# Wall-mounted AC charger for electric cars, 22 kW, Type 2 socket

## Who needs it
- Home owners and small car parks that charge outdoors with the driver's own lead.
- Installers who want the wiring finished first, and electronics that can later be changed without disturbing it.

## Goals
- Three phases, 230/400 V, 6 to 32 A each.
- Started by card or app over radio; the state is visible from the car.
- The lead can't be pulled out while charging, and comes free if the mains fails.
- DC leakage of 6 mA stops the charge. The building supplies a 40 A breaker and a 30 mA residual-current device.

## Fits
- Wall: four 4 mm screws, 130 mm apart across and 206 mm up.
- Supply from below or behind through M25 gland holes (25.3 mm); cable 10 to 19 mm, cores to 16 mm².
- Socket: IEC 62196-2 Type 2. Well 51.8 mm across, flat 18.9 mm above centre, 35.5 mm deep; pins 6 and 3 mm.

## Limits
- At most 265 mm high, 255 mm wide and 145 mm deep, socket closed.
- At most 1.8 kg without the lead: the installer holds it with one hand.
- Outdoors in sun and rain, -30 to +50 °C, IP54, IK08.
- Overvoltage category III; 3 kA conditional fault current.
- Plugging in takes under 100 N. The socket survives 150 N downward on the plug, 90 mm out from its rim.
- The socket closes itself when the lead is out, and opens with one finger, under 10 N.

## Business
- 40,000 a year.
- Factory cost under €150, without the lead.
- We make moulded electrical fittings. We have no paint line and no robot for dispensing sealant; assembly is by hand at benches.

## Design

## What the brief asks of the structure

Three phases at 230 V and 32 A give 22.1 kW. Every joint from supply terminal to socket must carry 32 A for hours, so I want more copper than the 6 mm² internal wire at each of them.

The plug is a lever. 150 N at 90 mm from the rim acts 206 mm from the wall, a moment of 31 N·m there. The socket needs a direct path to the wall that doesn't run through a decorative skin.

The mass limit rules out metal. Front, back and sides have about 0.17 m² of skin. At 2.5 mm that is 0.5 kg in polycarbonate and about 1.15 kg in aluminium. Metal would also need bonding to earth and would screen the radio and card reader.

## Three layers on the wall

The wiring bay is 144 mm wide and the main board 186 mm. Side by side they need 330 mm, against 255 allowed. Stacked, they fit: the bay is 39 mm deep, the board lies at 49, the socket runs from 78 to its rim at 116, and the highest corner of the front reaches 130.

The stack also separates the trades. A backplate carries the supply wiring. A body of tub, inner lid, boards and socket plugs onto it. A cover hides the screws and sheds rain and sun, but seals nothing.

I consider wiring the supply straight to the main board. That needs fewer contacts, but each change of electronics would then disturb the supply wires. So five blades on the board enter five spring contacts in the bay.

## Plugging the body on blind

The installer can't see the blades, so six fins on the tub find their rails first. Their tips enter 25 mm before home; the earth blade reaches its contact's throat at 11 mm and the others at 5. A latch with 1.5 mm of catch holds the body while four screws go in.

The contacts are 1.2 mm CuCr1Zr strip, which conducts well and stays springy when warm. Their 7.6 mm tails give 9.1 mm². The copper blades are 9 x 2 mm. Earth's is 6 mm longer, so it makes first and breaks last.

## Keeping water out without sealant

With no dispensing robot, the long seams get die-cut closed-cell foam, 3 mm high. Screw towers stop the parts with 2 mm left, so no screwdriver can crush it beyond a third. One ring seals bay to tub, one tub to lid, and one lid to socket. The wall screws stay outside the seal. A membrane vent evens out the pressure.

The seven socket contacts are possible leaks too. Each carries an O-ring in a groove of its collar and slides into a tapered bore. A 1.5 mm cord in a 1.2 mm gap is squeezed by 20%.

## The socket and the plug's leverage

The Type 2 standard fixes the well and pin positions. Neighbouring power collars are 6 mm apart, against the 3 mm that category III needs at this voltage.

The contacts are turned sleeves slit into four fingers, each backed by a stainless spring ring. The power sleeves bore 5.9 mm for a 6 mm pin. Earth leads the phases by 3 mm, and they lead the pilots by 8. At an estimated 5 N a finger, 28 fingers and a friction of 0.4 give 56 N to plug in.

A retainer traps the sleeves and stands on four tub towers that pass through the board. Their upper and lower pairs are 70 mm apart. The plug's load acts 134 mm in front of them: 150 x 134 / 70 = 287 N, or about 144 N for each upper screw if the lid helped not at all. The screws between socket and retainer are only 42 mm apart in height, so the upper two there take about 230 N each on average, and the one that the socket's tilt sets higher takes somewhat more. The lid is also screwed to the socket, and braces it. The tub's floor is 4 mm thick here instead of 2.5.

A bought self-locking actuator pushes a 4 mm pin about 3.6 mm into the plug. Its 6 mm stroke draws the tip clear of the well. The gearing holds it without power, so stored charge on the main board must withdraw it when the mains fails.

## A flap that clears plug and cover

A hinge on the surface would put pin and spring in the rain. I put the pin behind the skin and carry the flap on a curved neck round the recess's edge. It opens 91 degrees.

The spring has 21 turns of 1.4 mm wire in a 5.6 mm mean coil. I estimate 121 N·mm shut and 275 open. At the flap's tip, 79 mm from the pin, the larger figure is 3.5 N. A scoop in the cover lets a finger under the tip. With the lead in, the flap rests on the plug on two skids.

## Processes at 40,000 a year

This volume pays for injection moulds, which is the maker's trade. Backplate, tub, lid and cover are flame-retardant polycarbonate, for toughness in the cold. The cover is coloured right through, because there is no paint line. Guard, socket, retainer, clamps and bracket are glass-filled polyamide, stiff around screws and hot contacts. Walls have draft, tall towers are cored, and inner corners are rounded.

Contacts, blades and spring rings are stamped; sleeves are turned. Copper contacts get 5 µm of silver.

The cost aim settles the fastening. There are 43 screws into plastic, and as many brass inserts would add parts and a placing operation. Thread-forming screws in moulded bosses need neither, but stand fewer refits.

Bought parts are the lock, leakage sensor, board terminals, thermistors, vent, O-rings, screws, spring washers and hinge dowel.

## Order of assembly

1. Grommets, contacts with their cages, guard and cable clamps go into the backplate.
2. Blades, terminals and sensor are soldered to the main board, which is screwed into the tub.
3. Sleeves are crimped to their wires and pushed into the socket. Retainer, thermistors and lock follow, and the socket goes onto its towers. The four live wires pass through the leakage sensor before their lugs are bolted.
4. The lid takes vent, gasket and reader board, and is screwed to socket and tub.
5. Flap, spring and pin go into the cover. The hinge bracket traps the pin and winds the spring. The light guide is welded in.
6. On site: backplate, supply, body, cover.

## Check against the brief

- **Size:** met. 237.5 x 230 x 130 mm against 265 x 255 x 145, measured over the lower grommets and the rain lip.
- **Mass:** missed. I estimate 1.95 kg against 1.8; the stout socket mounting and separate inner lid cost weight. The 2.5 mm walls of backplate, tub, lid and cover must get thinner to save 0.15 kg; how thin has to be worked out. Backplate and tub also carry the plug's load, so both that and impact are to be tested on the thinner walls, which may cost strength.
- **Wall and supply:** met for the holes on 130 x 206 mm, the three M25 entries and the cages for 16 mm². The reversible clamps serve only the lower entries; a cable from behind has none. On a 19 mm cable, with the clamp's inner teeth sunk fully into the jacket, the outer ones stay about 1.5 mm clear of the body. Cable saddles and screw towers 2 mm higher would put them 0.5 mm into it. Teeth that barely bite leave next to no room, so that size is to be tested.
- **Type 2 fit:** sizes follow the standard; gauge to be tested.
- **22 kW from -30 to +50 °C:** missed at the hot end. About 17 W over 0.17 m² is 100 W/m², at least 10 K of skin rise at 10 W/m²K, and more because the back faces the wall. Near +50 °C the thermistors lower the current, so 32 A isn't held for long. Does the buyer accept a lower current there? If not, relays and wires need lower losses, which makes them dearer and adds weight that the walls must save too; whether 32 A then holds in full sun is to be tested. The lower end, 6 A, is set over the control pilot and needs a test too.
- **IP54, IK08, category III and 3 kA:** to be tested. So is ageing in the sun: cover, flap, light guide, tub and backplate need UV-stabilised grades, which the model doesn't name yet.
- **Plugging force, and 150 N on the plug:** 56 N, and 230 N or somewhat more on a screw, by estimate; both to be tested.
- **Flap:** 3.5 N at the tip by estimate; opening and self-closing to be tested.
- **Lock, and release when the mains fails:** to be tested, once the stored charge is worked out for a full stroke at -30 °C. There is no release by hand, so a failed actuator means opening the unit; the buyer still has to say whether that will do.
- **6 mA leakage trip:** a bought sensor detects it; the trip is to be tested.
- **Card, app and visible state:** reader and three-armed light are provided; range and visibility to be tested.
- **Changing the electronics:** met. The body comes off with the supply still clamped.
- **Volume:** moulding and stamping suit 40,000 a year.
- **€150:** not costed; parts and bench time have to be added up before release. Screws without inserts, die-cut seals and an unpainted cover serve it.

Two more points stay open. The retainer's corner is cut to pass the neutral relay by about 1 mm, so the relay's height needs confirming. The control pilot's ±12 V must be measured with the relay coils on and off.

## Still too heavy and too warm

The model that follows doesn't have the thinner walls yet, nor relays and wires with lower losses. The walls hold up its release. So does the current in the heat, until the buyer has answered.

design.py (build123d, millimetres) builds the pieces and their assembly, and ends with product, the parts list, where each made piece names the folder of its shop programs. Its other words: bodies: what moves as one, the first standing still; joins: how the copies of a body hold; joints: a tree, each at 0 in the pose drawn; after: joints that move first; holds_by: the pair that keeps a setting, or hand, or load; stops: copies that meet at the end of a range; springs: their two ends; order: each copy with the way it comes from, and how far; show: about six seconds of the product at work; stands: false if it is held, hung or bolted down; mounted: what a wall, door or bench holds; comes_out: pulls right out; yearly: how many are made in a year; spec: the ratings, loads, sizes and flows of such a product; tools: tool points with their payload; harnesses: wires and cables with their ends, holds and runs, cut to length. Part 1 of 2:

FILE: design.py
from functools import cache
from math import asin, atan2, cos, degrees, hypot, radians, sin, tan

from build123d import *


# The housing is drawn as seen from the front: x to the right, y up, z out of the wall. Socket, flap and plug are drawn about the socket's axis.
CENTRE_HEIGHT = 378
WALL = Location((0, 0, CENTRE_HEIGHT), (90, 0, 0))
WIDTH, HEIGHT, DEPTH = 230, 232, 130
T, RIB, STOUT = 2.5, 1.6, 4  # walls, ribs, and the plates that carry load
DRAFT, RIB_DRAFT = 1, 0.5
CORNER_R, ROOT_R = T / 2, 0.8  # inside corners between walls, and at the roots of ribs and bosses
PILOT, CLEAR, PILOT_DEPTH, TOWER_D = 2.8, 3.8, 12, 8  # for 3.5 screws
SMALL_PILOT, SMALL_CLEAR, SMALL_DEPTH, BOSS_D = 2.3, 3.2, 8.6, 6.2  # for 2.9 screws
GROOVE_W, GASKET_H, SQUEEZE = 4, 3, 1  # closed-cell EPDM foam
GLAND_DEPTH, GLAND_W = 0.8, 1.3  # an O-ring's groove, in cords
GLAND_LEAD, GLAND_ANGLE, GLAND_R = 1.5, 18, 0.3  # the lead-in of a bore that squeezes an O-ring, ISO 3601-2

# Backplate: the wiring bay
PLATE_W, PLATE_H, BAY_DEPTH = 144, 226, 39
BAY, BAY_R = [(43, -111.5), (69, -60), (69, 88)], 8  # right half of the wall's centre line
BAY_CORNERS = BAY + [(-x, y) for x, y in BAY[::-1]]
WALL_HOLES, WALL_HOLE_D = (130, 206), 5
BODY_SCREWS = [(x, y) for x in (-56, 56) for y in (-105.5, 105.5)]
ENTRIES, ENTRY_Z, ENTRY_D = (-21.5, 21.5), 19.5, 25.3  # M25 gland holes; the supply comes from below or behind, not from above
REAR_ENTRY, ENTRY_WALL = (0, -40, 6), 2.9
GROMMET_D, GROMMET_H = 38, 5.5
CLAMP_Y, CLAMP_Z, CLAMP_SPAN, CLAMP_T, CLAMP_TEETH = -88, 23, 28, STOUT, (4.5, 1.5)
CLAMP_SCREWS = [(x + side * CLAMP_SPAN / 2, CLAMP_Y) for x in ENTRIES for side in (-1, 1)]

# The body slides onto the bay on six fins, which take it before the blades do and fit one way up; a latch holds it until it is screwed
FIN_W, FIN_H, FIN_LEAD, FIN_OUT, FIN_PLAY = 10, 27, 5, 2.5, 0.3
FINS = [*(Pos(side * BAY[2][0], y) * Rot(0, 0, 90 - 90 * side) for side in (-1, 1) for y in (-45, 66)),
        *(Pos(x, BAY[2][1]) * Rot(0, 0, 90) for x in (-35, 35))]
LATCH_W, LATCH_T, LATCH_Y, LATCH_TOP, LATCH_CATCH = 16, 3, 104, 49, 1.5
LATCH_Z = BAY_DEPTH + T + 0.3

# Supply terminals and the blades that plug into them: L1, L2, L3, N, PE
POLE_PITCH, POLE_Y = 26, 66
POLES = [(k * POLE_PITCH, POLE_Y) for k in range(-2, 3)]
CAGE_W, CAGE_H, CAGE_L, CAGE_FLOOR, CAGE_R, CAGE_THREAD, CAGE_SCREW_L = 12, 16, 12, 2.5, 1, 5, 16
WINDOW_W, WINDOW_H, CAGE_LIFT = 8, 7.5, 6  # takes 16 mm2
WINDOW_Z = CAGE_FLOOR + (WINDOW_H - CAGE_H) / 2
STRIP_T, TAIL_W, TAIL, STEP_Y, PEG_Y, PEG_HOLE = 1.2, 7.6, (-34, 15), -15.5, 10.5, 3
JAW_W, JAW_ROOT, JAW_BEND, FLARE_BEND, FLARE_L = 12, 4, 100, 45, 4
BLADE_W, BLADE_T, BLADE_L, EARTH_LEAD, TANG_W, TANG_L, BLADE_R = 9, 2, 24, 6, 4.8, 4, 1
JAW_L = (JAW_ROOT + 3 * STRIP_T * sin(radians(JAW_BEND)) - 2 * STRIP_T - BLADE_T / 2) / -cos(radians(JAW_BEND))
CONTACT_Z, TAIL_Z, CAGE_Y = T + 1, T + CAGE_FLOOR + CAGE_LIFT, POLE_Y + TAIL[0] + CAGE_L / 2
RISER_L = TAIL_Z - CONTACT_Z - 3 * STRIP_T
GUARD_W, GUARD_L, GUARD_Y, GUARD_T, DRIVER_HOLE = 132, 62, 50, 2, 6.5
GUARD_FRONT, CAGE_FRONT = GUARD_Y - GUARD_L / 2, CAGE_Y - CAGE_L / 2
GUARD_Z, GUARD_SEAT, GUARD_TOP = CONTACT_Z + STRIP_T, 32, 38
GUARD_SCREWS = [(side * 1.5 * POLE_PITCH, CAGE_Y) for side in (-1, 1)]

# Tub and lid: the sealed electronics
SEAM_Z, TUB_BACK, TUB_BACK_Y, TUB_BAND = 66, (228, 228), -1.5, 4
LIP_W, LIP_H = 220, 3
DRAINS, DRAIN_W, DRAIN_H = (-20, 20), 14, 0.9
SEAL_W, SEAL_R, FLANGE_Z, LID_Z = 194, 10, 72.5, 99
DOME_SIZE, DOME_AT, DOME_Z = (76, 100), (-50, 28), 105  # over the card reader
LID_SCREWS = [(x, y) for x in (-105, 105) for y in (-80, 0, 80)]
EAR_W, HOOKS, HOOK_W, COVER_SCREW_Z, SUNK_HEAD = 13.4, (-75, 75), 16, 77, 6.8
VENT_AT, VENT_D, VENT_RING, VENT_CORD = (55, -72), 12, 7, 1.5

# Cover: four flat facets rise to an equilateral flap, which is tilted together with the socket under it
COVER_DRAFT, CREASE_R, RECESS_Z, BROW = 2.5, 1.2, 115, 2.4
SOCKET_AT, TILT, EDGE_Y = (42, -6), 12, 29.5
FACE = Pos(SOCKET_AT) * Rot(0, 0, TILT)
CORNERS = [Vector(0, -2 * EDGE_Y, z).rotate(Axis.Z, angle) for angle, z in ((-120, DEPTH), (120, 122), (0, 122))]
LEFT, RIGHT, TIP = [(FACE * Pos(corner)).position for corner in CORNERS]
SCOOP, SCOOP_FLARE, SCOOP_RAMP = [(-8.5, -38), (-2, -66), (2, -66), (8.5, -38)], 12, 38  # the recess's tip runs out as a scoop for a finger
SCOOP_Y, SCOOP_Z = -48, 111  # the foot of its ramp
LIGHT_AT = (-50, 26.5)
FACETS = [(LEFT, RIGHT, (113.5, 114.5, 104)), (RIGHT, TIP, (113.5, -114.5, 101)), (TIP, LEFT, (-113.5, -114.5, 98)),
          ((*LIGHT_AT, DEPTH - 1), (-113.5, 114.5, 101), (-113.5, -114.5, 99.5))]
LIGHT_ARMS = [(-19, 10), (110, 21), (244, 11)]  # direction and length, along the creases
GUIDE_FLANGE = 1.8

# Type 2 socket-outlet, IEC 62196-2: from the front, PP, N and L3 lie on the left
RIM_Z, WELL_D, WELL_FLAT, WELL_DEPTH, TUBE_SETBACK = 116, 51.8, 18.9, 35.5, 8
MOUTH_LEAD, TUBE_LEAD = 1, 0.6
POWER = {"L1": (16, 0), "L2": (8, -13.9), "L3": (-8, -13.9), "N": (-16, 0), "PE": (0, 0)}
PILOTS = {"CP": (8, 11.2), "PP": (-8, 11.2)}
POWER_SLEEVE = dict(tube=13.8, pin=6, length=25, grip=5.9, land=2.5, bore=6.2, fingers=7.6, room=8.7, outside=8, collar=10, barrel=5.6, wire=3.6,
                    slit=0.6, slit_l=18, ring=8, cord=1.5, clip=0.2)
PILOT_SLEEVE = dict(tube=9.3, pin=3, length=17, grip=2.9, land=1.5, bore=3.2, fingers=4.2, room=5.1, outside=4.6, collar=5.9, barrel=3, wire=1.4,
                    slit=0.4, slit_l=11, ring=4.5, cord=1, clip=0.15)
EARTH_SLEEVE = POWER_SLEEVE | {"length": 28}  # earth makes first, the pilots last
CONTACTS = [*((p, EARTH_SLEEVE if net == "PE" else POWER_SLEEVE) for net, p in POWER.items()), *((p, PILOT_SLEEVE) for p in PILOTS.values())]
DRILL_POINT = 0.5 / tan(radians(70))
COLLAR_L, GLAND_Z, BARREL_L, WIRE_L = 5, 1.5, 7, 8  # the O-ring lies in a groove of the collar
BORE_Z, RELIEF_Z, SLEEVE_LEAD, RING_LEAD = 5, 8, 0.3, 0.2  # the relief goes past the pins' tips
CLIP_W, CLIP_SETBACK, CLIP_ARC, CLIP_LEG = 3, 4, 300, 0.25  # a spring ring round each sleeve's fingers
PROBES, PROBE_D, PROBE_L, PROBE_TIP = [(16, -9.2), (-16, -9.2)], 3, 8, 79.2  # each thermistor lies between two live sleeves
SOCKET_BACK = RIM_Z - WELL_DEPTH - T
COLLAR_SEAT, RETAINER_Z = SOCKET_BACK + COLLAR_L + 0.2, SOCKET_BACK - 1.6  # the sleeves float
FLANGE, FLANGE_R = [(-31.5, -31.5), (31.5, -31.5), (31.5, 27.5), (-31.5, 27.5)], 6.5  # the socket gasket's centre line
FLAP_SEAL, SEAL_SEAT = (-0.4, 2.6), (0.4, 2.6)  # their edges, from the well's wall
SOCKET_FLANGE = LID_Z - T - GASKET_H + SQUEEZE
SOCKET_SCREWS = [(x, y) for x in (-25, 25) for y in (-21, 21)]  # the retainer is screwed on from behind, the lid from the front
RELAY_CUT, RELAY_CUT_ANGLE = 3.3, 150  # the retainer's upper left corner ends at its screw's head
SOCKET_TOWERS, SOCKET_TOWER_D = [(28, 32), (56, 32), (75, -38), (9, -38)], 10
FOOTING_SIZE, FOOTING_AT = (122, 124), (36, -6)  # the tub's floor is stout under the socket
LOCK_TIP, LOCK_Y, LOCK_Z, LOCK_PIN, LOCK_PIN_L, LOCK_STROKE = -19, 11.5, 88, 4, 20, 6
LOCK_SIZE, LOCK_H, LOCK_FACE, LOCK_CORD = (38, 24), 14.8, 30, 1.5
LOCK_GLAND = LOCK_PIN + 2 * GLAND_DEPTH * LOCK_CORD
LOCK_AT = (-LOCK_FACE - LOCK_SIZE[0] / 2, 4.5)
LOCK_SCREWS, LOCK_EAR_Z = [(-61, LOCK_AT[1] + side * 16) for side in (-1, 1)], RETAINER_Z + 8

# Flap on a swan-neck hinge
FLAP_OPEN, FLAP_LIFT, FLAP_SWING, FLAP_GAP, FLAP_TOP_GAP = 74, 10, 91, 0.6, 1.8
FLAP_R, FLAP_END, FLAP_LAND = 3.5, -40.5, 1  # its tip is cut off and bevelled, for a finger
SKID_PITCH, SKID_L, SKID_Z = 5, 9, 115.5
HINGE_Y, HINGE_Z, HINGE_D, HINGE_X, HINGE_L = 38.5, 115.5, 3, -38, 60
NECK_W, NECK_R, NECK_T, KNUCKLE_X, SLOT_Z = 36, 13.6, 3.1, -1, 120  # inside the cover
SEAL_T, SEAL_SQUEEZE = 3, 0.75  # soft foam, which gives a quarter at 9 kPa
SEAL_Z = RIM_Z - SEAL_SQUEEZE
LUGS, LUG_W, BRACKET_Z, BRACKET_SCREWS, TOE_L = (-37.4, 21.4), 6, 107.5, [(-25, 49), (14, 49)], 17
WIRE_D, COIL_R, COIL_PITCH, COILS, SPRING_LEG, SPRING_X = 1.4, 2.8, 1.45, 21, 9, -32.8
LEG_SEAT = 3  # from the hinge's axis to the faces that the spring's legs press on
HEEL = LEG_SEAT - (NECK_W / 2 - KNUCKLE_X) * tan(radians(RIB_DRAFT))
STOP = (HINGE_Y - EDGE_Y, SLOT_Z - HINGE_Z)
HEEL_ANGLE = degrees(atan2(STOP[1], STOP[0]) + asin(HEEL / hypot(*STOP))) - FLAP_SWING  # from straight down, flap shut
SPRING_TURNS = COILS + (HEEL_ANGLE + FLAP_OPEN) / 360
COIL_SHIFT = COIL_R + WIRE_D / 2 - LEG_SEAT  # its legs push the coil against the back of the pin

# Boards; the network is by radio only, without a wired port
BOARD_T, BOARD_W, BOARD_R, BOARD_Z, TOWER_HOLE = 1.6, 186, 6, 49, 12
BOARD_TOP = BOARD_Z + BOARD_T
BOARD_SCREWS = [(-86, 62), (-39, 71), (40, 70), (86, 15), (38, -86), (-19, -60), (-80, -68)]
LANES, OUTPUT_Y = [-84 + k * POLE_PITCH for k in range(4)], -36
OUTPUTS = [*((x, OUTPUT_Y) for x in LANES), (SOCKET_AT[0], 50)]
OUTPUT_W, OUTPUT_H, LUG_T, WASHER_T = 10, 7, 1, 0.9
OUTPUT_LEGS, LEG_HOLE = [(x, y) for x in (-3, 3) for y in (-3, 3)], 1.9
RING_AT, RING_D, RING_BORE, RING_T = (SOCKET_AT[0], -60), 33, 20, 11
READER_SIZE, READER_AT, READER_Z = (66, 64), (-50, 40), 92.5
READER_SCREWS = [(-22, 21), (22, 21), (22, -21)]
LOCK_NETS = ("LOCK_A", "LOCK_B", "LOCKED", "GND")
READER_NETS = ("+3V3", "SDA", "GND", "SCL", "+12V", "LED")

# Power wires
LUG_Z = BOARD_TOP + OUTPUT_H
RING_PLACES, ROW_Y = [(3, 3), (3, -3), (-3, -3), (-3, 3)], -84
WIRE_LENGTHS = (245, 201, 154, 144, 52)

# Plug of the charging lead: Type 2 male, IEC 62196-2
NOSE_FLAT, NOSE_L, NOSE_BORE, PIN_SETBACK = 18.6, 33.5, 29, 4
NOSE = [(50.7, 0), (51.2, 30), (51.6, NOSE_L)]  # diameter, from the face
GRIP = [(0, -3, 0, 53, 47), (16, -3, 0, 54, 49), (32, -2.5, 1, 53, 48.5), (48, -1.5, 4, 49.5, 45.5), (63, -0.5, 11, 42.5, 40), (78, -3.5, 20, 38, 36),
        (93, -9, 25, 37, 36.5), (107, -16, 27, 37, 38), (121, -23.5, 29, 38, 40.5), (135, -32, 30, 39, 43), (149, -41, 31, 40, 45)]  # out, up, lean, width, height
GRIP_SEAM, GRIP_SEAM_LEAN = 39, 17
LEAD_D, LEAD_BEND, LEAD_DRIFT = 16.5, 120, 7
PIN_ROOT, PIN_L = RIM_Z - NOSE_L + NOSE_BORE, NOSE_BORE - PIN_SETBACK

SOCKET = WALL * FACE
HINGE = SOCKET * Pos(0, HINGE_Y, HINGE_Z)
FLAP = HINGE * Rot(-FLAP_OPEN, 0, 0) * Pos(0, -HINGE_Y, -HINGE_Z)
SPRING = HINGE * Pos(SPRING_X, COIL_SHIFT * tan(radians(HEEL_ANGLE + FLAP_OPEN) / 2), COIL_SHIFT) * Rot(0, 90, 0)
LOCK_AXIS = Pos(0, LOCK_Y, LOCK_Z) * Rot(0, -90, 0)
GRIP_SECTIONS = [Pos(0, up, RIM_Z + out) * Rot(lean, 0, 0) for out, up, lean, _, _ in GRIP]
FLIP = Rot(180, 0, 0)
UP = (Align.CENTER, Align.CENTER, Align.MIN)


def disc(d):
    return Face(Wire.make_circle(d / 2))


def outline(points, r=0):
    face = Face(Wire.make_polygon(points))
    return face.fillet_2d(r, face.vertices()) if r else face


def rect(w, h, r=0, x=0, y=0):
    return outline([(x + i * w / 2, y + j * h / 2) for i, j in ((-1, -1), (1, -1), (1, 1), (-1, 1))], r)


def grown(face, by):
    return Face(face.outer_wire().offset_2d(by))


def band(face, width, shift=0):
    """A ring along the edge of a face."""
    return (grown(face, shift + width / 2) - grown(face, shift - width / 2)).face()


def dee(by=0, d=WELL_D, flat=WELL_FLAT):
    """The Type 2 outline, flat up."""
    return (disc(d + 2 * by) - rect(2 * d, d, y=flat + by + d / 2)).face()


def dee_ring(inner, outer):
    return (dee(outer) - dee(inner)).face()


def prism(face, z0, z1, angle=DRAFT):
    """A drafted extrusion: true to size at z0, narrower toward z1."""
    base = Plane((0, 0, z0), z_dir=(0, 0, z1 - z0))
    solid = Solid.extrude(Pos(0, 0, z0) * face, (0, 0, z1 - z0))
    return solid.draft([f for f in solid.faces() if abs(f.normal_at().Z) < 0.5], base, angle) if angle else solid


def pad(face, z0, z1, angle=DRAFT):
    add(prism(face, z0, z1, angle))


def pocket(face, z0, z1, angle=DRAFT):
    add(prism(face, z0, z1, angle), mode=Mode.SUBTRACT)


def blend(solid, r=CORNER_R):
    """Adds a wall or boss that is sunk into the piece, and rounds the inside corners where they meet."""
    add(solid)
    fillet(edges(Select.NEW), r)


def hollow(solid, floor, r=CORNER_R):
    """Cuts a room that is rounded where its walls meet its floor."""
    add(solid.fillet(r, solid.edges().filter_by_position(Axis.Z, floor - 0.1, floor + 0.1)), mode=Mode.SUBTRACT)


def gland(d, depth):
    """The bore for an O-ring, from its mouth on z = 0; both edges of the lead-in are rounded."""
    mouth = d / 2 + GLAND_LEAD * tan(radians(GLAND_ANGLE))
    end = d / 2 - (depth - GLAND_LEAD) * tan(radians(RIB_DRAFT))
    section = outline([(0, -1), (mouth + GLAND_R, -1), (mouth + GLAND_R, 0), (mouth, 0), (d / 2, GLAND_LEAD), (end, depth), (0, depth)])
    section = section.fillet_2d(GLAND_R, [section.vertices().sort_by_distance(p)[0] for p in ((mouth, 0), (d / 2, GLAND_LEAD))])
    return Solid.revolve(Plane.XZ * section, 360, Axis.Z)


def rod(d, start, way, length=60):
    """A cross hole, or the side core that forms it."""
    return Solid.make_cylinder(d / 2, length, Plane(start, z_dir=way))


def boss(top, root):
    """A boss for a 2.9 screw."""
    pad(disc(BOSS_D), top, root, -RIB_DRAFT)
    pocket(disc(SMALL_PILOT), top, top + (SMALL_DEPTH if root > top else -SMALL_DEPTH), RIB_DRAFT)


def tower(top, back, depth=PILOT_DEPTH, d=TOWER_D):
    """A tall boss for a 3.5 screw, cored out from the back."""
    blend(prism(disc(d), top, back + 1, -RIB_DRAFT), ROOT_R)
    pocket(disc(PILOT), top, top - depth, RIB_DRAFT)
    pocket(disc(d - 3.5), back, top - depth - 2, RIB_DRAFT)


def facet(a, b, c):
    normal = (Vector(b) - Vector(a)).cross(Vector(c) - Vector(a))
    return Plane(a, z_dir=normal if normal.Z > 0 else -normal)


@cache
def crystal(inset):
    """The cover's solid form, or what lies so far under its skin."""
    solid = prism(rect(WIDTH - 2 * inset, HEIGHT - 2 * inset), SEAM_Z, DEPTH + 20, COVER_DRAFT)
    for corners in FACETS:
        solid = solid.split(facet(*corners).offset(-inset), Keep.BOTTOM)
    return solid


def cover_edge(z):
    """Half the cover's height, so far from the wall."""
    return HEIGHT / 2 - (z - SEAM_Z) * tan(radians(COVER_DRAFT))


def star(by=0):
    points = []
    for (angle, length), (following, _) in zip(LIGHT_ARMS, LIGHT_ARMS[1:] + LIGHT_ARMS[:1]):
        points += [Vector(length, side).rotate(Axis.Z, angle) for side in (-1, 1)]
        points.append(Vector(2.2, 0).rotate(Axis.Z, angle + (following - angle) % 360 / 2))
    return Face(Wire.make_polygon([p + LIGHT_AT for p in points]).offset_2d(0.5 + by, Kind.INTERSECTION))


def triangle(taller=0):
    left, right, tip = (Vector(p.X, p.Y) for p in CORNERS)
    return outline([tip + (p - tip) * (1 + taller / (3 * EDGE_Y)) for p in (left, tip, right)])


def along_edge(gap, lean):
    """A plane along the triangle's top edge and so far inside it, facing its tip."""
    return Plane(CORNERS[0] - (0, gap), z_dir=(CORNERS[1] - CORNERS[0]).cross(Vector(0, lean, 1)))


BAY_LINE = outline(BAY_CORNERS, BAY_R)
SEAL_LINE = rect(SEAL_W, SEAL_W, SEAL_R)
SOCKET_LINE = outline(FLANGE, FLANGE_R)
TRIANGLE = triangle()
RAMP = Plane(Pos(0, SCOOP_Y, SCOOP_Z) * Rot(-SCOOP_RAMP, 0, 0))
FLAP_PLANE = facet(*CORNERS)
FLAP_TOP_EDGE = [along_edge(FLAP_TOP_GAP, 0), along_edge(FLAP_TOP_GAP - 1, 1)]
FLAP_BEVEL = Plane(FLAP_PLANE.offset(-FLAP_LAND).intersect(Axis((0, FLAP_END, 0), (0, 0, 1))), z_dir=(CORNERS[0] - CORNERS[1]).cross(Vector(0, -1, 1)))
ENTRY_HOLES = [rod(ENTRY_D, (x, 3.5 - PLATE_H / 2, ENTRY_Z), (0, -1, 0)) for x in ENTRIES]
COVER_PILOT = rod(PILOT, (0, -SEAL_W / 2, COVER_SCREW_Z), (0, -1, 0))
COVER_SEAT = Pos(0, 0.2 - cover_edge(COVER_SCREW_Z), COVER_SCREW_Z) * Rot(90, 0, 0)
COVER_HOLE = COVER_SEAT * (rod(CLEAR, (0, 0, -T - 0.3), (0, 0, 1)) + rod(SUNK_HEAD, (0, 0, 0), (0, 0, 1))
                           + Solid.make_cone(SUNK_HEAD / 2, 1.5, SUNK_HEAD / 2 - 1.5, -Plane.XY))
LOCK_EARS = rect(9, 41, 4, LOCK_SCREWS[0][0], LOCK_AT[1])
LOCK_HOLE = rod(LOCK_PIN + 0.4, (LOCK_TIP - 2, LOCK_Y, LOCK_Z), (-1, 0, 0))


def make_backplate():
    with BuildPart() as plate:
        pad(rect(PLATE_W + 2 * T, PLATE_H + 2 * T), 0, T, 0)
        blend(prism(band(BAY_LINE, 3), T - 0.5, BAY_DEPTH, RIB_DRAFT))
        add(prism(rect(PLATE_W, PLATE_H, 5), 0, BAY_DEPTH + 1, 0), mode=Mode.INTERSECT)
        with Locations(*BODY_SCREWS):
            tower(BAY_DEPTH, 0)
        with Locations(*GUARD_SCREWS):
            tower(GUARD_SEAT, 0)
        with Locations(*CLAMP_SCREWS):
            tower(CLAMP_Z, 0, PILOT_DEPTH + CLAMP_T)
        with Locations(*BODY_SCREWS[1::2]):  # ribs tie the upper towers to the bay
            pad(rect(2, 14, y=-10), T, BAY_DEPTH - 8, RIB_DRAFT)
        with Locations(*[(x, CLAMP_Y) for x in ENTRIES]):  # cable saddles
            pad(rect(CLAMP_SPAN - 6, T), T, ENTRY_Z - 5)
            with Locations((0, 0, ENTRY_Z - 1)):
                Cylinder(9, 2 * T, rotation=(90, 0, 0), mode=Mode.SUBTRACT)
        frame = band(rect(GUARD_W - 2 * GUARD_T - T - 0.8, 8, y=CAGE_Y), T)  # guides the cages, and holds them against the screwdriver
        for rib in (frame - [rect(CAGE_W + 0.3, CAGE_L, 0, x, CAGE_Y) for x, _ in POLES]).faces():
            pad(rib, T, TAIL_Z + 4, RIB_DRAFT)
        with Locations(*FINS):  # rails for the tub's fins
            pad(rect(2, 8, x=FIN_OUT - FIN_PLAY - 1), BAY_DEPTH - 2, T, -RIB_DRAFT)
        with Locations((0, LATCH_Y)):
            blend(prism(rect(LATCH_W, LATCH_T), T - 0.5, LATCH_TOP, RIB_DRAFT))
            pad(rect(LATCH_W - 2, LATCH_T - 0.4 + LATCH_CATCH, y=LATCH_CATCH / 2 + 0.3), LATCH_Z, LATCH_TOP - 1, 17)
        with Locations(REAR_ENTRY):  # sunk, so that its grommet clears the wall
            blend(prism(disc(GROMMET_D + 2 + 2 * T), 1 - REAR_ENTRY[2], ENTRY_WALL))
            hollow(prism(disc(GROMMET_D + 2), -REAR_ENTRY[2], 0), 0, ROOT_R)
            pocket(disc(ENTRY_D), 0, ENTRY_WALL, 0)
        with Locations(*POLES):  # each contact lies on three rails, over a peg
            for y in (STEP_Y + 1.5, 0, TAIL[1] - 1):
                pad(rect(TAIL_W, 2, y=y), T, CONTACT_Z)
            with Locations((0, PEG_Y)):
                pad(disc(PEG_HOLE - 0.2), T, GUARD_Z + 1)
        with GridLocations(POLE_PITCH, 0, 5, 1):  # the wire goes over a sill and between two walls into the cage, up to a stop that bears the tail
            pad(rect(WINDOW_W + 2, GUARD_T, y=GUARD_FRONT + GUARD_T / 2), T, GUARD_Z)
            with GridLocations(WINDOW_W + RIB, 0, 2, 1):
                blend(prism(rect(RIB, 9.4, y=CAGE_FRONT - 5), T - 0.5, TAIL_Z + 2, RIB_DRAFT), RIB / 4)
            blend(prism(rect(CAGE_W, 2, y=CAGE_FRONT + CAGE_L + 1.3), T - 0.5, TAIL_Z), RIB / 4)
        with GridLocations(*WALL_HOLES, 2, 2):
            pocket(disc(WALL_HOLE_D), 0, T, 0)
        add(ENTRY_HOLES, mode=Mode.SUBTRACT)
    return plate.part


def make_grommet():
    """Its membrane stays shut until the installer pierces it."""
    neck, rim, bore = ENTRY_D / 2 + 0.4, GROMMET_D / 2, ENTRY_D / 2 - 2
    with BuildPart() as grommet:
        with BuildSketch(Plane.XZ):
            Polygon((0, -GROMMET_H), (rim - 0.5, -GROMMET_H), (rim, 0), (rim - 2, 0), (rim - 2.2, -3), (neck, -3), (neck, ENTRY_WALL),
                    (neck + 1.2, ENTRY_WALL), (neck + 1.2, 3.5), (neck - 1, 6), (bore, 6), (bore - 0.3, 1 - GROMMET_H), (0, 1 - GROMMET_H), align=None)
        revolve()
    return grommet.part


def make_cable_clamp():
    """The long teeth grip cables of 10 to 14; turned over, it takes 14 to 19."""
    with BuildPart() as clamp:
        pad(rect(CLAMP_SPAN + 10, 11, 4), 0, CLAMP_T)
        with GridLocations(0, 6.4, 1, 2):  # teeth, astride the saddle
            pad(rect(16, T), 0, -CLAMP_TEETH[0], 6)
            pad(rect(16, RIB), CLAMP_T, CLAMP_T + CLAMP_TEETH[1], 10)
        with GridLocations(CLAMP_SPAN, 0, 2, 1):
            Hole(CLEAR / 2)
    return clamp.part


def make_terminal_cage():
    """A rising clamp, drawn open: the screw stands on the contact's tail and lifts the cage, whose floor presses the whole wire under the tail."""
    with BuildPart() as cage:
        with BuildSketch(Plane.XZ):
            RectangleRounded(CAGE_W, CAGE_H, CAGE_R)
            with Locations((0, WINDOW_Z)):
                Rectangle(WINDOW_W, WINDOW_H, mode=Mode.SUBTRACT)
        extrude(amount=CAGE_L / 2, both=True)
        Cylinder(CAGE_THREAD / 2, CAGE_H, align=UP, mode=Mode.SUBTRACT)
    return cage.part


def make_spring_contact():
    with BuildPart() as contact:
        with BuildSketch(Plane.XZ):
            with BuildLine():
                root = Line((0, STRIP_T / 2), (JAW_ROOT, STRIP_T / 2))
                bend = JernArc(root @ 1, root % 1, 1.5 * STRIP_T, JAW_BEND)
                jaw = PolarLine(bend @ 1, JAW_L, JAW_BEND)
                flare = JernArc(jaw @ 1, jaw % 1, 1.5 * STRIP_T, -FLARE_BEND)
                PolarLine(flare @ 1, FLARE_L, JAW_BEND - FLARE_BEND)
            trace(line_width=STRIP_T)
        extrude(amount=JAW_W / 2, both=True)
        mirror(about=Plane.YZ)
        with BuildSketch(Plane.YZ):  # the tail steps up over the wire
            with BuildLine():
                foot = Line((TAIL[1], STRIP_T / 2), (STEP_Y, STRIP_T / 2))
                up = JernArc(foot @ 1, foot % 1, 1.5 * STRIP_T, -90)
                riser = PolarLine(up @ 1, RISER_L, 90)
                over = JernArc(riser @ 1, riser % 1, 1.5 * STRIP_T, 90)
                Line(over @ 1, (TAIL[0], (over @ 1).Y))
            trace(line_width=STRIP_T)
        extrude(amount=TAIL_W / 2, both=True)
        with Locations((0, PEG_Y)):
            Hole(PEG_HOLE / 2)
    return contact.part


def blade_outline(length):
    half = [(BLADE_W / 2 - 2, -length), (BLADE_W / 2, 3 - length), (BLADE_W / 2, 0), (TANG_W / 2, 0), (TANG_W / 2, TANG_L)]
    return half + [(-x, y) for x, y in half[::-1]]


def make_blade(length=BLADE_L):
    with BuildPart() as blade:
        with BuildSketch() as blank:
            Polygon(*blade_outline(length), align=None)
            fillet(blank.vertices(), BLADE_R)
        extrude(amount=BLADE_T / 2, both=True)
    return blade.part


def make_earth_blade():
    return make_blade(BLADE_L + EARTH_LEAD)


def wire_notch():
    return prism(rect(WINDOW_W + 0.4, 8, y=GUARD_FRONT), GUARD_Z, GUARD_Z + WINDOW_W, 3)


def make_terminal_guard():
    ceiling, cross_wall = GUARD_TOP - GUARD_T, POLE_Y + STEP_Y + 1.5
    barriers = [rect(GUARD_W, GUARD_T, y=cross_wall), *(rect(GUARD_T, 28, 0, x + POLE_PITCH / 2, cross_wall + 14) for x, _ in POLES[:-1])]  # they part the poles
    inside = prism(rect(GUARD_W - 2 * GUARD_T, GUARD_L - 2 * GUARD_T, y=GUARD_Y), GUARD_Z, ceiling)
    rooms = (inside - [prism(barrier, ceiling, GUARD_Z, RIB_DRAFT) for barrier in barriers]).solids()
    with BuildPart() as guard:
        pad(rect(GUARD_W, GUARD_L, y=GUARD_Y), GUARD_Z, GUARD_TOP)
        fillet(guard.edges().filter_by_position(Axis.Z, GUARD_Z + 1, GUARD_TOP + 1), 1.5 * GUARD_T)
        add([room.fillet(GUARD_T / 2, room.edges().filter_by_position(Axis.Z, GUARD_Z + 1, GUARD_TOP)) for room in rooms], mode=Mode.SUBTRACT)
        with Locations(*GUARD_SCREWS):
            blend(prism(rect(12, 15, 4), ceiling + 0.5, GUARD_SEAT), GUARD_T / 4)
            hollow(prism(rect(8, 11, 2), GUARD_TOP, GUARD_SEAT + GUARD_T), GUARD_SEAT + GUARD_T, GUARD_T / 4)
            Hole(CLEAR / 2)
        with GridLocations(POLE_PITCH, 0, 5, 1):  # openings for blade, screwdriver and wire: a finger reaches no metal
            pocket(rect(BLADE_T + 2, BLADE_W + 2, 1, y=POLE_Y), GUARD_TOP, ceiling)
            with Locations((0, CAGE_Y)):  # a collar keeps the screw down, so that undoing it opens the cage
                blend(prism(disc(DRIVER_HOLE + 2 * GUARD_T), ceiling + 0.5, GUARD_SEAT + 0.5), GUARD_T / 4)
                pocket(disc(DRIVER_HOLE), GUARD_SEAT, GUARD_TOP, -DRAFT)
            add(wire_notch(), mode=Mode.SUBTRACT)
    return guard.part


def make_gasket(line):
    with BuildPart() as gasket:
        extrude(band(line, GROOVE_W), GASKET_H, dir=(0, 0, 1))
    return gasket.part


def make_bay_gasket():
    return make_gasket(BAY_LINE)


def make_lid_gasket():
    return make_gasket(SEAL_LINE)


def make_socket_gasket():
    return make_gasket(SOCKET_LINE)


def tub_form(inset, back):
    """The tub's solid form, or what lies so far inside its walls."""
    sections = [(*TUB_BACK, TUB_BACK_Y, back), (WIDTH - 0.2, HEIGHT - 0.1, 0, SEAM_Z - TUB_BAND), (WIDTH, HEIGHT, 0, SEAM_Z)]
    return Solid.make_loft([Pos(0, y, z) * rect(w - 2 * inset, h - 2 * inset, 2).outer_wire() for w, h, y, z in sections], ruled=True)


def make_tub():
    floor, step = BAY_DEPTH + T, SEAM_Z - TUB_BAND
    fin = prism(rect(FIN_W, T, x=FIN_OUT + FIN_W / 2), BAY_DEPTH + 0.5, BAY_DEPTH - FIN_H, RIB_DRAFT)
    with BuildPart() as tub:
        add(tub_form(0, BAY_DEPTH))
        hollow(tub_form(T, floor), floor)
        pad(rect(LIP_W, LIP_H + 1, y=(HEIGHT + LIP_H - 1) / 2), SEAM_Z, SEAM_Z - T, 5)  # keeps rain out of the seam
        for x in DRAINS:  # let out what gets under the cover
            pocket(rect(DRAIN_W, 4 * T, 0, x, -HEIGHT / 2), SEAM_Z, SEAM_Z - DRAIN_H, 10)
        pad(rect(*FOOTING_SIZE, 0, *FOOTING_AT), floor, BAY_DEPTH + STOUT, 30)
        blend(prism(band(SEAL_LINE, 2.8), floor - 0.5, FLANGE_Z - GASKET_H + SQUEEZE, RIB_DRAFT))
        with Locations(*LID_SCREWS):
            tower(FLANGE_Z, BAY_DEPTH)
            with GridLocations(11, 0, 2, 1):  # ribs tie it to both walls
                pad(rect(5, RIB), floor, step, RIB_DRAFT)
        with Locations(*SOCKET_TOWERS):
            tower(RETAINER_Z - STOUT, BAY_DEPTH, d=SOCKET_TOWER_D)
        with Locations(*BOARD_SCREWS):
            boss(BOARD_Z, floor)
        ridge = band(BAY_LINE, GROOVE_W + 4) - Pos(SOCKET_TOWERS[2]) * disc(TOWER_D)  # backs the bay gasket's groove
        pad(ridge.face(), floor, floor + GASKET_H - SQUEEZE)
        with Locations(*FINS):  # off the wall, the body stands on them and not on its blades
            blend(fin.split(Plane((FIN_OUT, 0, BAY_DEPTH - FIN_H + FIN_LEAD), z_dir=(1, 0, 1))), ROOT_R)
        pocket(band(BAY_LINE, GROOVE_W), BAY_DEPTH - 0.1, BAY_DEPTH + GASKET_H - SQUEEZE)
        pocket(rect(LATCH_W + 2, LATCH_T + 2.2, y=LATCH_Y - 1), floor, BAY_DEPTH, 0)
        with Locations(*BODY_SCREWS):
            Hole(CLEAR / 2)
        with Locations(*POLES):
            pocket(rect(BLADE_T + 1, BLADE_W + 1), floor, BAY_DEPTH)
    return tub.part


def lid_form(inset):
    """The lid's cup and dome, or what lies so far inside them."""
    with BuildPart() as form:
        pad(grown(SEAL_LINE, -GROOVE_W / 2 - inset), FLANGE_Z, LID_Z - inset)
        fillet(form.edges().group_by(Axis.Z)[-1], 4 - inset)
        pad(grown(rect(*DOME_SIZE, 6, *DOME_AT), -inset - 0.01), LID_Z - inset, DOME_Z - inset)
        fillet(form.edges().group_by(Axis.Z)[-1], 3 - inset)
    return form.part


def make_lid():
    top = FLANGE_Z + T
    with BuildPart() as lid:
        add(lid_form(0))
        pad(grown(SEAL_LINE, GROOVE_W / 2 + T), FLANGE_Z, top)
        with Locations(*LID_SCREWS):  # the ears also centre the cover
            pad(rect(EAR_W, 14, 2), FLANGE_Z, top)
            Hole(CLEAR / 2)
        for x in HOOKS:  # the cover hangs on their shoulders
            pad(rect(HOOK_W, 16, 1, x, cover_edge(top) - 8), FLANGE_Z, top)
            pad(rect(HOOK_W + 8, 14, 1, x, cover_edge(top) - T - 7), FLANGE_Z, top)
        pad(rect(7, 20, y=10 - cover_edge(FLANGE_Z) + T), FLANGE_Z, COVER_SCREW_Z + 3.5, COVER_DRAFT)
        add([lid_form(T), COVER_PILOT], mode=Mode.SUBTRACT)
        for side, skirt in ((-1, GASKET_H / 2), (1, GASKET_H + 1)):  # the gasket's groove; its outer wall sheds water
            pad(band(SEAL_LINE, RIB, side * (GROOVE_W + RIB) / 2), FLANGE_Z, FLANGE_Z - skirt)
        with Locations(READER_AT), Locations(*READER_SCREWS):
            boss(READER_Z + BOARD_T, DOME_Z - T)
        with Locations(FACE):
            pocket(dee(T + 0.5), LID_Z, LID_Z - T, 0)
            with Locations(*SOCKET_SCREWS):
                pocket(disc(SMALL_CLEAR + 0.4), LID_Z, LID_Z - T, 0)
        with Locations(VENT_AT):
            Hole(VENT_D / 4)
    return lid.part


def neck_slot():
    """It also keeps the flap in the middle of its recess."""
    return FACE * prism(rect(NECK_W + 1.3, 16, y=EDGE_Y - 3), RECESS_Z - T, SLOT_Z, 3)


def scoop(by=0):
    """The room for a finger under the flap's tip, or what lies so far round it."""
    return FACE * prism(grown(outline(SCOOP, 1), by + 0.5), SCOOP_Z - by, DEPTH, -SCOOP_FLARE).split(RAMP.offset(-by))


def light_window():
    return prism(star(0.15), RIM_Z, DEPTH + 1)


def hook_slot(x):
    return prism(rect(HOOK_W + 0.6, 40, 0, x, HEIGHT / 2 + 16), FLANGE_Z - 0.2, FLANGE_Z + T + 0.4, 0)


def make_cover():
    with BuildPart() as cover:
        add(crystal(0))
        fillet(cover.edges().filter_by_position(Axis.Z, SEAM_Z + 1, 2 * DEPTH), CREASE_R)
        add(crystal(T).fillet(CORNER_R, crystal(T).edges().filter_by_position(Axis.Z, SEAM_Z + 1, 2 * DEPTH)), mode=Mode.SUBTRACT)
        blend((FACE * prism(grown(TRIANGLE, T), DEPTH + 20, RECESS_Z - T, RIB_DRAFT).split(RAMP.offset(-T)) + scoop(T)) & crystal(1), ROOT_R)
        for x in (HINGE_X + 2, HINGE_X + HINGE_L - 1.5):  # tongues close the bracket's forks over the pin
            add(FACE * prism(rect(3, 2, 0, x, HINGE_Y), HINGE_Z + HINGE_D / 2 + 0.05, DEPTH, -DRAFT) & crystal(1))
        for place in BRACKET_SCREWS:
            for face in (disc(BOSS_D), rect(RIB, TOE_L, y=TOE_L / 2)):  # the rib takes the bracket's toe
                add(FACE * prism(Pos(place) * face, BRACKET_Z, DEPTH, -RIB_DRAFT) & crystal(1))
            add(FACE * prism(Pos(place) * disc(SMALL_PILOT), BRACKET_Z, DEPTH, RIB_DRAFT) & crystal(T), mode=Mode.SUBTRACT)
        with Locations(FACE):
            recess, brow = (prism(triangle(taller), RECESS_Z, DEPTH + 20, -DRAFT).split(RAMP) for taller in (0, 2 * BROW))
            add(recess, mode=Mode.SUBTRACT)
            add(brow.split(along_edge(-BROW, 1)), mode=Mode.SUBTRACT)
            with Locations((0, -0.2), (0, -0.7)):  # room to swing down over the socket
                pocket(dee(T + 0.5), RECESS_Z - T, RECESS_Z, 0)
        add([scoop(), neck_slot(), light_window(), COVER_HOLE, *map(hook_slot, HOOKS)], mode=Mode.SUBTRACT)
    return cover.part


def make_light_guide():
    with BuildPart() as guide:
        add((prism(star(), RIM_Z, DEPTH + 1) & crystal(0.1)) - crystal(T + 1))
        add((prism(grown(star(), 2), RIM_Z - 5, DEPTH) & crystal(T)) - crystal(T + GUIDE_FLANGE))
        add(prism(star(), DEPTH, DOME_Z + 1.5) & crystal(T + 1))
    return guide.part


def make_flap():
    across = Plane((0, HINGE_Y, HINGE_Z), (0, -1, 0), (-1, 0, 0))  # x hangs down, y points out of the wall
    outer = NECK_R + NECK_T
    with BuildSketch() as neck:
        Circle(outer)
        Circle(NECK_R, mode=Mode.SUBTRACT)
        with Locations(Rot(0, 0, HEEL_ANGLE) * Pos(0, -HEEL - NECK_T)):
            Rectangle(NECK_R + 1, NECK_T, align=Align.MIN)
            Rectangle(outer, 2 * outer, align=Align.MIN, mode=Mode.INTERSECT)
        fillet(neck.vertices().sort_by_distance(Vector(NECK_R, -HEEL).rotate(Axis.Z, HEEL_ANGLE))[:2], CORNER_R)
    with BuildSketch() as knuckle:
        with Locations(Rot(0, 0, HEEL_ANGLE) * Pos(0, -0.8)):
            SlotOverall(8, 6.4, rotation=90)
    with BuildSketch() as plan:
        add(grown(TRIANGLE, -FLAP_GAP))
        split(bisect_by=Plane.XZ.offset(-FLAP_END), keep=Keep.BOTTOM)
        fillet(plan.vertices(), FLAP_R)
    with BuildPart() as flap:
        pad(grown(TRIANGLE, T), RIM_Z, DEPTH + T)
        for plane in (FLAP_PLANE.offset(-T), *FLAP_TOP_EDGE):  # the top edge is bevelled to swing clear of the cover
            split(bisect_by=plane)
        seat = (dee_ring(*SEAL_SEAT) - rect(WELL_D, 2 * outer + 1.2, y=HINGE_Y)).face()  # backs the seal over the socket's rim, clear of the neck
        blend(prism(seat.fillet_2d(T, seat.vertices()), SEAL_Z + SEAL_T, DEPTH, -DRAFT), T / 4)
        with GridLocations(SKID_PITCH, 0, 2, 1):  # skids ride up over the plug's grip
            blend(prism(rect(RIB, SKID_L, y=FLAP_END + 0.5 + SKID_L / 2), SKID_Z, DEPTH, -RIB_DRAFT), T / 4)
        add(prism(plan.face(), SKID_Z, DEPTH), mode=Mode.INTERSECT)
        split(bisect_by=FLAP_BEVEL)
        add(across * prism(neck.face(), -NECK_W / 2, NECK_W / 2, RIB_DRAFT))
        fillet(flap.edges(Select.NEW).sort_by_distance((0, HINGE_Y - outer, SLOT_Z))[0], T / 4)
        add(across * prism(knuckle.face(), -NECK_W / 2, -KNUCKLE_X, RIB_DRAFT))
        split(bisect_by=FLAP_PLANE, keep=Keep.BOTTOM)
        with Locations(across):
            Cylinder(HINGE_D / 2 + 0.1, 3 * HINGE_L, mode=Mode.SUBTRACT)
    return flap.part


def make_flap_seal():
    with BuildPart() as seal:
        pad(dee_ring(*FLAP_SEAL), 0, SEAL_T, 0)
    return seal.part


def make_hinge_bracket():
    base, toe = BRACKET_Z - STOUT, BRACKET_SCREWS[0][1] + TOE_L
    with BuildPart() as bracket:
        pad(rect(LUGS[1] - LUGS[0], TOE_L + 5, 0, sum(LUGS) / 2, toe - (TOE_L + 5) / 2), base, BRACKET_Z)
        for x in LUGS:
            pad(rect(LUG_W, 8, 1, x, HINGE_Y), base, HINGE_Z + T)
            pad(rect(STOUT, toe - HINGE_Y, 0, x, (toe + HINGE_Y) / 2), base, BRACKET_Z + STOUT)
        pad(rect(6, 2, 0, SPRING_X, HINGE_Y + SPRING_LEG - 2), BRACKET_Z, HINGE_Z - LEG_SEAT)  # takes the spring's fixed leg
        with Locations(*BRACKET_SCREWS):
            pocket(disc(SMALL_CLEAR), base, BRACKET_Z, 0)
        with Locations((HINGE_X + HINGE_L / 2, HINGE_Y)):  # forks, closed at the outer ends, go over the pin from behind
            pocket(rect(HINGE_L + 0.6, HINGE_D + 0.05), HINGE_Z - HINGE_D / 2, HINGE_Z + T, -DRAFT)
    return bracket.part


def spring_path():
    """Along z; the fixed leg comes in from +y. Opening the flap winds it tighter."""
    coil = Edge.make_helix(COIL_PITCH, COIL_PITCH * SPRING_TURNS, COIL_R, lefthand=True)
    turns = [coil.trim(k / COILS, (k + 1) / COILS) for k in range(COILS)]
    fixed, moving = (Vector((coil % end).X, (coil % end).Y).normalized() * SPRING_LEG for end in (0, 1))
    return Wire([Edge.make_line(coil @ 0 - fixed, coil @ 0), *turns, Edge.make_line(coil @ 1, coil @ 1 + moving)])


def make_flap_spring():
    path = spring_path()
    with BuildPart() as spring:
        with BuildSketch(Plane(path @ 0, z_dir=path % 0)):
            Circle(WIRE_D / 2)
        sweep(path=path)
    return spring.part


def make_socket_body():
    floor, tips, waist = RIM_Z - WELL_DEPTH, RIM_Z - TUBE_SETBACK, SOCKET_FLANGE - T
    with BuildPart() as socket:
        pad(grown(SOCKET_LINE, GROOVE_W / 2 + 0.2), waist, SOCKET_FLANGE)
        blend(prism(dee(T), SOCKET_FLANGE - 0.5, RIM_Z, RIB_DRAFT), ROOT_R)
        blend(prism(dee(T), waist + 0.5, SOCKET_BACK, RIB_DRAFT))
        for x, y in SOCKET_SCREWS:  # blind from both ends; the front end limits the gasket's squeeze
            with Locations(Pos(x, y) * Rot(0, 0, degrees(atan2(y, x)))):
                pad(rect(4, T, x=-4.5), SOCKET_BACK, waist, -RIB_DRAFT)
                pad(disc(TOWER_D - 1), RETAINER_Z, waist, -RIB_DRAFT)
                pocket(disc(PILOT), RETAINER_Z, RETAINER_Z + PILOT_DEPTH - 2, RIB_DRAFT)
                boss(LID_Z - T, SOCKET_FLANGE)
        with Locations(*PROBES):
            pad(disc(PROBE_D + 2 * RIB), SOCKET_BACK, RETAINER_Z)
            pocket(disc(PROBE_D + 0.1), PROBE_TIP, RETAINER_Z, -RIB_DRAFT)
        with Locations(LOCK_AXIS):  # holds the O-ring on the lock's pin
            pad(disc(LOCK_PIN + 2 * T), LOCK_FACE, -LOCK_TIP + 2, -DRAFT)
            add(Pos(0, 0, LOCK_FACE) * FLIP * gland(LOCK_GLAND, GLAND_LEAD + GLAND_W * LOCK_CORD), mode=Mode.SUBTRACT)
        hollow(prism(dee(0.15), RIM_Z, floor, RIB_DRAFT), floor)
        pocket(dee(0.15 + MOUTH_LEAD), RIM_Z, RIM_Z - 2 * MOUTH_LEAD, 30)
        pocket(rect(5, 4, y=-WELL_D / 2 + 0.8), RIM_Z, floor, 1.5)  # drain, falling toward the rim
        for place, sleeve in CONTACTS:
            tube = prism(disc(sleeve["tube"] + 0.2), floor - 0.5, tips, RIB_DRAFT)
            with Locations(place):
                blend(tube.chamfer(TUBE_LEAD, None, tube.edges().group_by(Axis.Z)[-1]), ROOT_R)
                pad(disc(sleeve["tube"] + 0.2), SOCKET_BACK, RETAINER_Z)
                add(Pos(0, 0, RETAINER_Z) * gland(sleeve["outside"] + 2 * GLAND_DEPTH * sleeve["cord"], COLLAR_SEAT - RETAINER_Z), mode=Mode.SUBTRACT)
                pocket(disc(sleeve["room"]), COLLAR_SEAT, tips - 1.5, RIB_DRAFT)
                pocket(disc(sleeve["pin"] + 1), tips, tips - 1.5, 5)
        add(LOCK_HOLE, mode=Mode.SUBTRACT)
    return socket.part


def make_sleeve(length, grip, land, bore, fingers, outside, collar, barrel, wire, slit, slit_l, cord, clip, **_):
    """Four thin fingers, drawn unbent, spring open over the pin; a chamfer leads the O-ring over the collar; the wire goes into the barrel. The collar stands on z = 0."""
    with BuildPart() as sleeve:
        with BuildSketch(Plane.XZ):
            Polygon((0, WIRE_L - BARREL_L + wire * DRILL_POINT), (wire / 2, WIRE_L - BARREL_L), (wire / 2, -BARREL_L), (barrel / 2, -BARREL_L),
                    (barrel / 2, 0), (collar / 2, 0), (collar / 2, COLLAR_L - 0.6), (collar / 2 - RING_LEAD, COLLAR_L),
                    (fingers / 2, COLLAR_L), (fingers / 2, length - 0.6), (fingers / 2 - RING_LEAD, length),
                    (grip / 2 + SLEEVE_LEAD, length), (grip / 2, length - SLEEVE_LEAD), (grip / 2, length - land), (bore / 2, length - land - 1),
                    (bore / 2, RELIEF_Z), (grip / 2, RELIEF_Z - 0.8), (grip / 2, BORE_Z), (0, BORE_Z - grip * DRILL_POINT), align=None)
        revolve()
        pocket(band(disc(collar), collar - outside), GLAND_Z, GLAND_Z + GLAND_W * cord, 0)
        pocket(band(disc(fingers), 2 * clip), length - CLIP_SETBACK, length - CLIP_SETBACK + CLIP_W + 0.1, 0)
        with Locations((0, 0, length)), PolarLocations(0, 2, angular_range=180):
            Box(collar, slit, 2 * slit_l, mode=Mode.SUBTRACT)
    return sleeve.part


def make_power_sleeve():
    return make_sleeve(**POWER_SLEEVE)


def make_pilot_sleeve():
    return make_sleeve(**PILOT_SLEEVE)


def make_earth_sleeve():
    return make_sleeve(**EARTH_SLEEVE)


def make_clip(fingers, clip, **_):
    """Curled tighter than it sits, it keeps the fingers on the pin as they wear."""
    with BuildPart() as ring:
        with BuildSketch():
            with BuildLine():
                arc = CenterArc((0, 0), (fingers - clip) / 2, 0, CLIP_ARC)
                PolarLine(arc @ 0, CLIP_LEG, -90)
                PolarLine(arc @ 1, CLIP_LEG, CLIP_ARC + 90)
            trace(line_width=clip)
        extrude(amount=CLIP_W, dir=(0, 0, 1))
    return ring.part


def make_sleeve_spring():
    return make_clip(**POWER_SLEEVE)


def make_pilot_spring():
    return make_clip(**PILOT_SLEEVE)

def make_retainer():
    """Traps the sleeves, carries the lock, and stands on the tub's towers."""
    feet = [(FACE.inverse() * Pos(p)).position for p in SOCKET_TOWERS]
    with BuildPart() as retainer:
        with BuildSketch() as plan:
            add([grown(outline(feet[::-1]), 6), rect(*LOCK_SIZE, 2, *LOCK_AT), rect(*LOCK_SIZE, 0, -LOCK_FACE, LOCK_AT[1]), LOCK_EARS])
            RectangleRounded(*(2 * v + 11 for v in SOCKET_SCREWS[-1]), 5)
            with Locations(Pos(SOCKET_SCREWS[1]) * Rot(0, 0, RELAY_CUT_ANGLE) * Pos(RELAY_CUT, 0)):  # passes the neutral relay
                Rectangle(4, 12, align=(Align.MIN, Align.CENTER), mode=Mode.SUBTRACT)
        pad(plan.face(), RETAINER_Z - STOUT, RETAINER_Z)
        with Locations(FACE.inverse()):  # ribs along top and bottom
            for x, y in SOCKET_TOWERS[1:3]:
                pad(rect(2 * (x - SOCKET_AT[0]) - 10, 2, 0, SOCKET_AT[0], y), RETAINER_Z, RETAINER_Z + 5)
        with Locations(*LOCK_SCREWS):
            boss(LOCK_EAR_Z, RETAINER_Z)
        for place, sleeve in CONTACTS:  # spigots back the collars and lengthen the creepage
            with Locations(place):
                pad(disc(sleeve["collar"]), RETAINER_Z, SOCKET_BACK)
                pocket(disc(sleeve["barrel"] + 0.5), SOCKET_BACK, RETAINER_Z - STOUT, RIB_DRAFT)
        with Locations(*feet, *SOCKET_SCREWS, *PROBES):
            pocket(disc(CLEAR), RETAINER_Z, RETAINER_Z - STOUT, 0)
    return retainer.part


def make_main_board():
    with BuildPart() as board:
        with BuildSketch():
            RectangleRounded(BOARD_W, BOARD_W, BOARD_R)
            with Locations(*BOARD_SCREWS):
                Circle(1.6, mode=Mode.SUBTRACT)
            with Locations(*SOCKET_TOWERS):
                Circle(TOWER_HOLE / 2, mode=Mode.SUBTRACT)
            with Locations(*POLES):
                SlotCenterToCenter(TANG_W, BLADE_T + 0.3, rotation=90, mode=Mode.SUBTRACT)
            with Locations(*OUTPUTS), Locations(*OUTPUT_LEGS):
                Circle(LEG_HOLE / 2, mode=Mode.SUBTRACT)
        extrude(amount=BOARD_T)
    return board.part


def make_reader_board():
    with BuildPart() as board:
        with BuildSketch():
            RectangleRounded(*READER_SIZE, BOARD_R)
            with Locations(*READER_SCREWS):
                Circle(1.6, mode=Mode.SUBTRACT)
        extrude(amount=BOARD_T)
    return board.part


def make_lock_actuator():
    with BuildPart() as lock:
        pad(rect(*LOCK_SIZE, 2, *LOCK_AT), RETAINER_Z, RETAINER_Z + LOCK_H, 0)
        pad(LOCK_EARS, LOCK_EAR_Z, LOCK_EAR_Z + T, 0)
        with Locations(LOCK_AXIS):  # its nose keeps the O-ring beyond the lead-in
            pad(disc(LOCK_GLAND - 0.6), LOCK_FACE, LOCK_FACE - GLAND_LEAD, 0)
        with Locations(*LOCK_SCREWS):
            pocket(disc(SMALL_CLEAR), LOCK_EAR_Z, LOCK_EAR_Z + T, 0)
        add(rod(LOCK_PIN + 0.1, (LOCK_TIP, LOCK_Y, LOCK_Z), (-1, 0, 0), LOCK_PIN_L + LOCK_STROKE), mode=Mode.SUBTRACT)
    return lock.part


def make_pin(d, length, lead=0.3):
    with BuildPart() as pin:
        Cylinder(d / 2, length, align=UP)
        chamfer(pin.edges().filter_by(GeomType.CIRCLE), lead)
    return pin.part


def make_leakage_sensor():
    with BuildPart() as sensor:
        with BuildSketch(Plane.XZ):
            Rectangle(RING_D, RING_D / 2, align=(Align.CENTER, Align.MIN))
            with Locations((0, RING_D / 2)):
                Circle(RING_D / 2)
                Circle(RING_BORE / 2, mode=Mode.SUBTRACT)
        extrude(amount=RING_T / 2, both=True)
    return sensor.part


def make_board_terminal():
    with BuildPart() as terminal:
        Box(OUTPUT_W, OUTPUT_W, OUTPUT_H, align=UP)
        Hole(2)
    return terminal.part


def make_washer(d, bore, thick):
    with BuildPart() as washer:
        Cylinder(d / 2, thick, align=UP)
        Hole(bore / 2)
    return washer.part


def make_vent():
    with BuildPart() as vent:
        with BuildSketch(Plane.XZ):
            stem = VENT_D / 4
            Polygon((0, 4), (VENT_D / 2 - 1, 4), (VENT_D / 2, 0), (stem, 0), (stem, -T), (stem + 0.35, -T), (stem - 0.5, -2 * T), (stem - 1, -2 * T), (stem - 1, 3), (0, 3), align=None)
        revolve()
        pocket(band(disc(VENT_RING + VENT_CORD), GLAND_W * VENT_CORD), 0, GLAND_DEPTH * VENT_CORD, 0)
    return vent.part


def make_o_ring(bore, cord):
    with BuildPart() as ring:
        Torus((bore + cord) / 2, cord / 2)
    return ring.part


def make_cover_screw():
    with BuildPart() as screw:
        with BuildSketch(Plane.XZ):
            Polygon((0, -13), (0.35, -13), (1.75, -10.2), (1.75, 1.75 - SUNK_HEAD / 2), (SUNK_HEAD / 2, 0), (0, 0), align=None)
        revolve()
        with PolarLocations(0, 2, angular_range=180):
            Box(3, 0.7, 3, mode=Mode.SUBTRACT)
    return screw.part


def make_screw(d, length, head_d, head_h, point=0.5):
    with BuildPart() as screw:
        with BuildSketch(Plane.XZ) as section:
            Polygon((0, -length), (d / 2 - point / 2, -length), (d / 2, point - length), (d / 2, 0), (head_d / 2, 0), (head_d / 2, head_h), (0, head_h), align=None)
            fillet(section.vertices().group_by(Axis.Y)[-1].sort_by(Axis.X)[-1], head_h / 2)
        revolve()
        with Locations((0, 0, head_h)), PolarLocations(0, 2, angular_range=180):
            Box(head_d / 2, d / 5, head_h, mode=Mode.SUBTRACT)
    return screw.part


def grip(inset):
    return Solid.make_loft([place * rect(w - 2 * inset, h - 2 * inset, 0.47 * min(w, h) - inset).outer_wire() for place, (*_, w, h) in zip(GRIP_SECTIONS, GRIP)])
